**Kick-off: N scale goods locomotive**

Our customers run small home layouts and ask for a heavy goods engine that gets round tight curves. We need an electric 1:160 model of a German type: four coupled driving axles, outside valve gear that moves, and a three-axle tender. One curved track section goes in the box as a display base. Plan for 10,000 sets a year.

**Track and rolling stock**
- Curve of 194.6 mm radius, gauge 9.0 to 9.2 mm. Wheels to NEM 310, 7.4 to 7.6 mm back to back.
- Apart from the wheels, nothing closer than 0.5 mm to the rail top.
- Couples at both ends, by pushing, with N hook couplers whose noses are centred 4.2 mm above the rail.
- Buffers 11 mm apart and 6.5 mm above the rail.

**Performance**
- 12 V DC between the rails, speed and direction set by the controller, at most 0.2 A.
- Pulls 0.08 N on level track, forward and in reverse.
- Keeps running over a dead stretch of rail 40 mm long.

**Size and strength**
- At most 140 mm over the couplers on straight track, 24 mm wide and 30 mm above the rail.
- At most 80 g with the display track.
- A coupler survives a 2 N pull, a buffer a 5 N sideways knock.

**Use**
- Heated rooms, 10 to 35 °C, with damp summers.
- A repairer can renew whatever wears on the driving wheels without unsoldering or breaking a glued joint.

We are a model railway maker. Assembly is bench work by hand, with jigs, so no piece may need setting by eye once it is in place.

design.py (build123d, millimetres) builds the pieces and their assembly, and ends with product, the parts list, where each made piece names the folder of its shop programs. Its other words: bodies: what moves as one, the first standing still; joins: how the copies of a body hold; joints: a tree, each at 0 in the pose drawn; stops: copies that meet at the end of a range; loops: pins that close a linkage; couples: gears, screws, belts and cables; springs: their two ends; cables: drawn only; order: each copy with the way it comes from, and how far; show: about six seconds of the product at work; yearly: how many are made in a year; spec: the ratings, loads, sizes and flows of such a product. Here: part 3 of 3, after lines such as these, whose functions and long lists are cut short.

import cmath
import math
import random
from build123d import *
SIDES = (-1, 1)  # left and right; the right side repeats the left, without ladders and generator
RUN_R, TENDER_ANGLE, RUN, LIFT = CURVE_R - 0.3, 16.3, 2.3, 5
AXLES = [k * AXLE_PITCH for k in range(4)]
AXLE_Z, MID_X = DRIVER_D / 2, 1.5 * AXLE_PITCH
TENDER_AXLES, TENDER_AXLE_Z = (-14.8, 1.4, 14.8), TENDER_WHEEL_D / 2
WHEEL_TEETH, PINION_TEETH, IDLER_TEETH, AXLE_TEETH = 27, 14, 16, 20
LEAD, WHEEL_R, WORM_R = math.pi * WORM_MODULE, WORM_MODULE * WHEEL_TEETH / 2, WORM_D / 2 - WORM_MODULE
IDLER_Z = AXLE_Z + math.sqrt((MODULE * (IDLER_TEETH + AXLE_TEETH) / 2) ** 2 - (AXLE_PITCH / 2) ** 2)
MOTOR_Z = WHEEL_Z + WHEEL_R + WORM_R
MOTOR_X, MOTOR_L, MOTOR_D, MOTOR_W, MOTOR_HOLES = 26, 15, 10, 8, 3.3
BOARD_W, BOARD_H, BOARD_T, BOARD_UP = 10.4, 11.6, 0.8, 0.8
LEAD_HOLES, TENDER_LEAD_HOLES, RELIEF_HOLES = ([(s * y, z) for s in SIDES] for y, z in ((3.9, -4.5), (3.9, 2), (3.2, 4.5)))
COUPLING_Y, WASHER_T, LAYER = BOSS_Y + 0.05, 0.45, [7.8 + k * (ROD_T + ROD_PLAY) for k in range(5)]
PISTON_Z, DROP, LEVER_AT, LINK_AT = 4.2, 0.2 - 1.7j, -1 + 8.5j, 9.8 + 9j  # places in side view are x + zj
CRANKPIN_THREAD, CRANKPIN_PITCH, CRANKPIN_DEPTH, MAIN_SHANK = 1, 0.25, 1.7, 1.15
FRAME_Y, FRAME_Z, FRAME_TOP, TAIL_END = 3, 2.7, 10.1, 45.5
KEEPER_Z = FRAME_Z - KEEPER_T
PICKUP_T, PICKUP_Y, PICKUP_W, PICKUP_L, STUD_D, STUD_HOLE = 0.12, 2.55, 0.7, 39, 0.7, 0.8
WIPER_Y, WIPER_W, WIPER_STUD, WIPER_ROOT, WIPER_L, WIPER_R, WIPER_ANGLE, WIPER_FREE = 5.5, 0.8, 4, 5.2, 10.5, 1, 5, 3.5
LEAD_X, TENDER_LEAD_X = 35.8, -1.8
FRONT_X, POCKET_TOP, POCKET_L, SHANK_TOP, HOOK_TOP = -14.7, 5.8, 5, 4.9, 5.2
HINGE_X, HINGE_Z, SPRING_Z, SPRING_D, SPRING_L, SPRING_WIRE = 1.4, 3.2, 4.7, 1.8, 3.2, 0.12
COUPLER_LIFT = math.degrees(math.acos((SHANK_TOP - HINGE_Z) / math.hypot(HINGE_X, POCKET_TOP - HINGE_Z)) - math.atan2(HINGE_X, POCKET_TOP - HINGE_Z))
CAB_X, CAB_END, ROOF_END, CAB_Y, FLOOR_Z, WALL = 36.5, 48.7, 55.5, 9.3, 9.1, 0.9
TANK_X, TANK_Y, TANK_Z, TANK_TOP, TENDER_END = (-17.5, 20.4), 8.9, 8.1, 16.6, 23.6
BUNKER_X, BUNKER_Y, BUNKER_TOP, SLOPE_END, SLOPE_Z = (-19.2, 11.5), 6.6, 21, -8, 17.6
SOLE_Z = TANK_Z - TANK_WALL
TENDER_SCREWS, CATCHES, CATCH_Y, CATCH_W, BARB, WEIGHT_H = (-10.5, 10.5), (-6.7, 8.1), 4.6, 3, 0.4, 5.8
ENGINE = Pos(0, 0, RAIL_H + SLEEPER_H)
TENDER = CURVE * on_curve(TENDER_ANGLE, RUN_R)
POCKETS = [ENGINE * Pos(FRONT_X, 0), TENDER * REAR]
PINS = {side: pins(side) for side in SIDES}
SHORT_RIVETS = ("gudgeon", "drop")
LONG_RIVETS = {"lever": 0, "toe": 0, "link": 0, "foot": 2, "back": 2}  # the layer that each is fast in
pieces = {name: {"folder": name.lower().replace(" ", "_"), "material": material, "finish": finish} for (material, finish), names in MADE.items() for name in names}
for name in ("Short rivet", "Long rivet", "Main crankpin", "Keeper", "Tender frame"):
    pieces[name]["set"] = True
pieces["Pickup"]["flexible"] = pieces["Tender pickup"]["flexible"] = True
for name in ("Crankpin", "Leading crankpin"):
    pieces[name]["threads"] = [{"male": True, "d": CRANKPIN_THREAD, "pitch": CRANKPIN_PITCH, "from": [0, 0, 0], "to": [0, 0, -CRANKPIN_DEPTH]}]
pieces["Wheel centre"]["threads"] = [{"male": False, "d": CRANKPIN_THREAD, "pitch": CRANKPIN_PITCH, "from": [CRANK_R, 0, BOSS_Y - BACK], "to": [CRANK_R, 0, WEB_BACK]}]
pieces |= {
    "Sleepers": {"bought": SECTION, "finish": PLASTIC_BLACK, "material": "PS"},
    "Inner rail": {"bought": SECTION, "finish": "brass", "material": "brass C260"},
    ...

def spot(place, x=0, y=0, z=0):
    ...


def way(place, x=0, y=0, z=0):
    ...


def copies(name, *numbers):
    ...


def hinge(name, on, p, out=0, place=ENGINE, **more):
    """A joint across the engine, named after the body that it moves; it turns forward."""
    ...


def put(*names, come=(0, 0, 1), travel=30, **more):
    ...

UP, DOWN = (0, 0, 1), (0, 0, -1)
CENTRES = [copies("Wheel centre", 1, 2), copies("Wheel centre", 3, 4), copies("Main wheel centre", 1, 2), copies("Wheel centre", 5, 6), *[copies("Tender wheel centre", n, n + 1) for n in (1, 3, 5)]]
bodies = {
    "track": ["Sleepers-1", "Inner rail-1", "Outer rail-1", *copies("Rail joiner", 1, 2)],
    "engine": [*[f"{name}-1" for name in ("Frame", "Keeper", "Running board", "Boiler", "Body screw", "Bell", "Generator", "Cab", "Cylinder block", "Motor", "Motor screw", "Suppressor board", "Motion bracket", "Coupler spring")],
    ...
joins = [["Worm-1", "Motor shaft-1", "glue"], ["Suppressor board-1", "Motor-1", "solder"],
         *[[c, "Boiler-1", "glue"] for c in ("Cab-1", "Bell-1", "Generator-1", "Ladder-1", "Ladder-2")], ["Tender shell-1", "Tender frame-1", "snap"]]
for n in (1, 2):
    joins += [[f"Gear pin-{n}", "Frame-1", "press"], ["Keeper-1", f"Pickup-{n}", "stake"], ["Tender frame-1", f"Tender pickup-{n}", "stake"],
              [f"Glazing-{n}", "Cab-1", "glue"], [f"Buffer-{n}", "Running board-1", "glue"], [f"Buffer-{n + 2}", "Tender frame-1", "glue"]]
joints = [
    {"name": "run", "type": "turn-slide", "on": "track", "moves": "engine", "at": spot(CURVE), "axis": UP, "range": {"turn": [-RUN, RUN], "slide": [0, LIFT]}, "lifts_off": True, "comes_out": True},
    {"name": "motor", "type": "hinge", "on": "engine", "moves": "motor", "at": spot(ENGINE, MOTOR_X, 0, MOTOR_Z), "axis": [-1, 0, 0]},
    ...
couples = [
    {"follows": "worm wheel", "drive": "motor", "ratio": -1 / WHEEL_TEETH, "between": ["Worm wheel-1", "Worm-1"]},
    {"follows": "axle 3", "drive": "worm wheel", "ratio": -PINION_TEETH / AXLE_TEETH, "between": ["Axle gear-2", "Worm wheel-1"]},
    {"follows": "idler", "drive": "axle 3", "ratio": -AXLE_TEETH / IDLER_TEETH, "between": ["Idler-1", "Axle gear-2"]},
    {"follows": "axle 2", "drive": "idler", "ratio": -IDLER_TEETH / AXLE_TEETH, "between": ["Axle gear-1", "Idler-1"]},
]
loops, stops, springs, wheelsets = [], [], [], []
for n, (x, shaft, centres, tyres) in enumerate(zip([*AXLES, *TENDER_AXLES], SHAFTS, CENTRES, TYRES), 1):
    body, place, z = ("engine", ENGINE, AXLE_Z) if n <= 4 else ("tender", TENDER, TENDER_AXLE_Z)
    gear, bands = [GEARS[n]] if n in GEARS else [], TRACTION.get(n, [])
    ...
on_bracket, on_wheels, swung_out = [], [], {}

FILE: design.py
for n, s, hand in zip((1, 2), SIDES, ("left", "right")):
    p, out = PINS[s], dict(come=(0, s, 0), travel=5)
    crosshead, main, union, lever, swing, eccentric, crank, pin, spacer = f"{hand.title()} crosshead-1", *[f"{name}-{n}" for name in (
        "Main rod", "Union link", "Combination lever", "Expansion link", "Eccentric rod", "Return crank", "Main crankpin", "Rod spacer")]
    rivet = {at: f"Short rivet-{2 * k + n}" for k, at in enumerate(SHORT_RIVETS)} | {at: f"Long rivet-{2 * k + n}" for k, at in enumerate(LONG_RIVETS)}
    shim = {at: f"Washer-{2 * k + n}" for k, at in enumerate(LONG_RIVETS)}
    bodies["engine"] += [rivet["lever"], shim["lever"], rivet["link"], shim["link"]]
    bodies["axle 3"] += [pin, crank, spacer, rivet["back"], shim["back"]]
    joins += [[pin, CENTRES[2][n - 1], "press"], [pin, crank, "stake"]]
    joins += [[rivet[at], c, "stake"] for at, c in dict(gudgeon=main, drop=union, toe=union, lever="Motion bracket-1", link="Motion bracket-1", foot=swing, back=crank).items()]
    crankpins = [f"Leading crankpin-{n}", *copies("Crankpin", n, n + 2)]
    for c, k in zip(crankpins, (1, 2, 4)):
        bodies[f"axle {k}"].append(c)
    bodies[f"{hand} crosshead"] = [crosshead]
    joints.append({"name": f"{hand} crosshead", "type": "slide", "on": "engine", "moves": f"{hand} crosshead", "at": spot(ENGINE, p["gudgeon"].real, s * LAYER[1], PISTON_Z), "axis": [1, 0, 0]})
    # body, its copies, the body and pivot that it hangs on, the body and pivot that close its loop, its layer
    for name, members, on, at, to, far, y in (
        ("front rod", [f"Coupling rod-{n}"], "axle 2", "second", "axle 1", "first", COUPLING_Y),
        ("rear rod", [f"Coupling rod-{n + 2}"], "axle 3", "third", "axle 4", "fourth", COUPLING_Y),
        ("main rod", [main, rivet["gudgeon"]], "axle 3", "third", f"{hand} crosshead", "gudgeon", LAYER[0]),
        ("lever", [lever], "engine", "lever", None, None, LAYER[2]),
        ("union link", [union, rivet["drop"], rivet["toe"], shim["toe"]], f"{hand} crosshead", "drop", f"{hand} lever", "toe", LAYER[1]),
        ("expansion link", [swing, rivet["foot"], shim["foot"]], "engine", "link", None, None, LAYER[2]),
        ("eccentric rod", [eccentric], "axle 3", "back", f"{hand} expansion link", "foot", LAYER[4]),
    ):
        bodies[f"{hand} {name}"] = members
        joints.append(hinge(f"{hand} {name}", on, p[at], s * y))
        if to:
            loops.append({"between": [f"{hand} {name}", to], "at": spot(ENGINE, p[far].real, s * y, p[far].imag), "axis": [0, 1, 0]})
    on_bracket += [{"group": f"{hand} slide", "steps": [{"put": [main]}, put(crosshead, **out), put(union, come=(0, -s, 0)), put(rivet["gudgeon"], come=(0, s, 0), travel=2.5), put(rivet["drop"], come=(0, s, 0), travel=2.5)]},
                   {"put": [f"@{hand} slide"], "path": [[-12, 0, 0], [0, 20 * s, 0]]},
                   put(shim["lever"], shim["toe"], **out), put(lever, **out), put(rivet["lever"], rivet["toe"], **out),
                   {"group": f"{hand} return gear", "steps": [{"put": [crank, swing]}, put(pin, come=(0, -s, 0), travel=5), put(shim["back"], shim["foot"], **out), put(eccentric, **out), put(rivet["back"], rivet["foot"], **out)]},
                   put(shim["link"], **out), put(f"@{hand} return gear", come=(0, s, 0), travel=7), put(rivet["link"], **out),
                   put(spacer, come=(0, -s, 0), travel=4), put(f"Coupling rod-{n + 2}", come=(0, -s, 0), travel=4)]
    on_wheels += [put(f"Coupling rod-{n}", **out), put(*crankpins[:2], **out)]
    swung_out |= {c: [0, s * (CRANKPIN_DEPTH + 0.1), 0] for c in (pin, crank, rivet["back"], shim["back"], eccentric)}

for n, end, body, place, ledge, roof in ((1, "front", "engine", POCKETS[0], "Keeper-1", "Running board-1"), (2, "rear", "tender", POCKETS[1], "Tender keeper-1", "Tender frame-1")):
    name = f"{end} coupler"
    joints.append({"name": name, "type": "hinge", "on": body, "moves": name, "at": spot(place, HINGE_X, 0, HINGE_Z), "axis": way(place, y=1), "range": [0, COUPLER_LIFT]})
    stops += [{"joint": name, "at": at, "between": [f"Coupler-{n}", stop]} for at, stop in ((0, ledge), (COUPLER_LIFT, roof))]
    springs.append({"copy": f"Coupler spring-{n}", "from": [body, spot(place, POCKET_L, 0, SPRING_Z)], "to": [name, spot(place, POCKET_L - SPRING_L, 0, SPRING_Z)]})


def leads(side, colour):
    """Each is soldered to its pickup before that is staked on. The engine's runs up inside the frame. The tender's lies in the weight's groove,
    hangs slack in the cab, and is laced through a hole in the board, which takes the pull."""
    ahead, behind = (-1, 0, 0), (1, 0, 0)
    pad, tender_pad, relief = [(MOTOR_X + MOTOR_L + 0.4 + BOARD_T, y, MOTOR_Z + BOARD_UP + z) for y, z in (LEAD_HOLES[1], TENDER_LEAD_HOLES[1], RELIEF_HOLES[1])]
    loop = tuple((Vector(relief) + Vector(tender_pad)) / 2 - (BOARD_T + 0.8, 0, 0))
    run = lambda body, place, *points: [[body, spot(place, x, side * abs(y), z), way(place, *heading)] for (x, y, z), heading in points]
    over = TANK_Z + WEIGHT_H + 0.4
    engine = run("engine", ENGINE, ((MID_X + PICKUP_L / 2 - 0.3, PICKUP_Y, KEEPER_Z - 0.25), behind), ((LEAD_X, 1.5, FRAME_Z - 0.5), UP), ((LEAD_X - 2, 1, 5), UP), ((CAB_X + 1.1, 1.3, 8), UP),
                 ((CAB_X + 1.6, 3, FLOOR_Z + 0.45), (0.7, 0.7 * side, 0)), (pad, behind))
    tender = run("tender", TENDER, ((TENDER_LEAD_X, WIPER_Y, SOLE_Z), UP), ((TENDER_LEAD_X, WIPER_Y, over - 1), UP), ((TENDER_LEAD_X - 0.3, 3, over), (0, -side, 0)), ((CATCHES[0], 0.4, over), ahead), ((BUNKER_X[0], 0.4, over), ahead))
    tender += run("engine", ENGINE, ((CAB_END - 2, 2, FLOOR_Z + 1.5), ahead), (relief, ahead), (loop, DOWN), (tender_pad, behind))
    return [{"d": 0.4, "finish": f"{colour} plastic", "through": through} for through in (engine, tender)]


def coupler_steps(n):
    return [{"group": f"sprung coupler {n}", "steps": [{"put": [f"Coupler-{n}"]}, put(f"Coupler spring-{n}", come=way(POCKETS[n - 1], x=1), travel=5)]}, put(f"@sprung coupler {n}", come=DOWN, travel=8)]


chassis = [
    {"put": ["Frame-1"]},
    put("Worm wheel-1", come=DOWN, travel=14), put("Gear pin-1", come=(0, -1, 0), travel=8),
    {"group": "geared axles", "steps": [{"put": ["Idler-1"]}, *[step for k in (1, 2) for step in (wheelsets[k][0], put(f"@wheelset {k + 1}", come=(AXLES[k] - MID_X, 0, AXLE_Z - IDLER_Z), travel=8))]]},
    put("@geared axles", come=DOWN), put("Gear pin-2", come=(0, -1, 0), travel=10),
    *wheelsets[0], *wheelsets[3], *coupler_steps(1), put("Drawbar-1", come=DOWN),
    {"group": "keeper", "steps": [{"put": ["Keeper-1"]}, put(*copies("Pickup", 1, 2), come=DOWN, travel=4)]},
    put("@keeper", come=DOWN), put(*copies("Keeper screw", 1, 2, 3), come=DOWN),
    *on_wheels,
]
locomotive = [
    # the valve gear is riveted complete on the bench; its links swing out on their rivets' play to let the wheels in, and the main crankpins are then pushed home
    {"put": ["Motion bracket-1"]}, *on_bracket, put("Cylinder block-1", come=(-1, 0, 0)),
    {"group": "chassis", "steps": chassis}, put("@chassis", come=DOWN, aside=swung_out),
    put("Crankpin-3", come=(0, -1, 0), travel=5), put("Crankpin-4", come=(0, 1, 0), travel=5),
    {"group": "tender frame", "steps": [{"put": ["Tender frame-1"]}, put(*copies("Tender pickup", 1, 2), come=DOWN, travel=8)]}, put("@tender frame"),
    *[step for steps in wheelsets[4:] for step in steps], *coupler_steps(2),
    put("Tender keeper-1", come=DOWN), put("Tender weight-1"), put(*copies("Tender screw", 1, 2), come=DOWN), put("Tender shell-1"),
    put("Running board-1"),
    # the worm goes through the pilot, and is screwed into mesh
    {"group": "drive", "steps": [{"put": ["Motor-1", "Motor shaft-1"]}, put("Worm-1", come=(-1, 0, 0), travel=10)]},
    {"put": ["@drive"], "path": [[8, 0, 0], [0, 0, 30]], "lead": LEAD, "at": spot(ENGINE, MOTOR_X, 0, MOTOR_Z)},
    put("Motor screw-1", come=(-1, 0, 0), travel=5), {"put": ["Suppressor board-1"], "path": [[2.5, 0, 0], [0, 0, 20]]},
    {"group": "body", "steps": [
        {"put": ["Boiler-1"]}, put("Bell-1", "Generator-1", *copies("Ladder", 1, 2)),
        {"group": "cab", "steps": [{"put": ["Cab-1"]}, *[{"put": [f"Glazing-{n}"], "path": [[0, -4 * s, 0], [0, 0, -20]]} for n, s in zip((1, 2), SIDES)]]}, put("@cab", come=(1, 0, 0))]},
    put("@body"), put("Body screw-1"),
    put(*copies("Buffer", 1, 2), come=(-1, 0, 0), travel=5), put(*copies("Buffer", 3, 4), come=way(TENDER, x=1), travel=5),
]


def rolled(run):
    """The joints when the engine has run so many degrees along the curve without slipping."""
    return {"run.turn": run, "motor": run * RUN_R / AXLE_Z * WHEEL_TEETH * AXLE_TEETH / PINION_TEETH, **{f"axle {n}": run * RUN_R / TENDER_AXLE_Z for n in (5, 6, 7)}}


product = {
    "name": "N scale steam locomotive with tender",
    "yearly": 10000,
    "pieces": pieces, "bodies": bodies, "joins": joins, "joints": joints, "stops": stops, "loops": loops, "couples": couples, "springs": springs,
    "cables": [*leads(-1, "red"), *leads(1, "black")],
    "order": [{"put": bodies["track"]}, {"group": "locomotive", "steps": locomotive}, put("@locomotive")],
    "show": [{"move": rolled(run), "seconds": seconds} for run, seconds in ((RUN, 1.2), (-RUN, 2), (RUN, 2), (0, 1.2))],
    "spec": {"volts": 12, "watts": 1, "size": [120, None, 30], "grams": 70,
             "loads": [{"on": "Coupler-1", "newtons": 2, "way": [-1, 0, 0]}, {"on": "Buffer-1", "newtons": 5, "way": [0, 1, 0]}]},
}
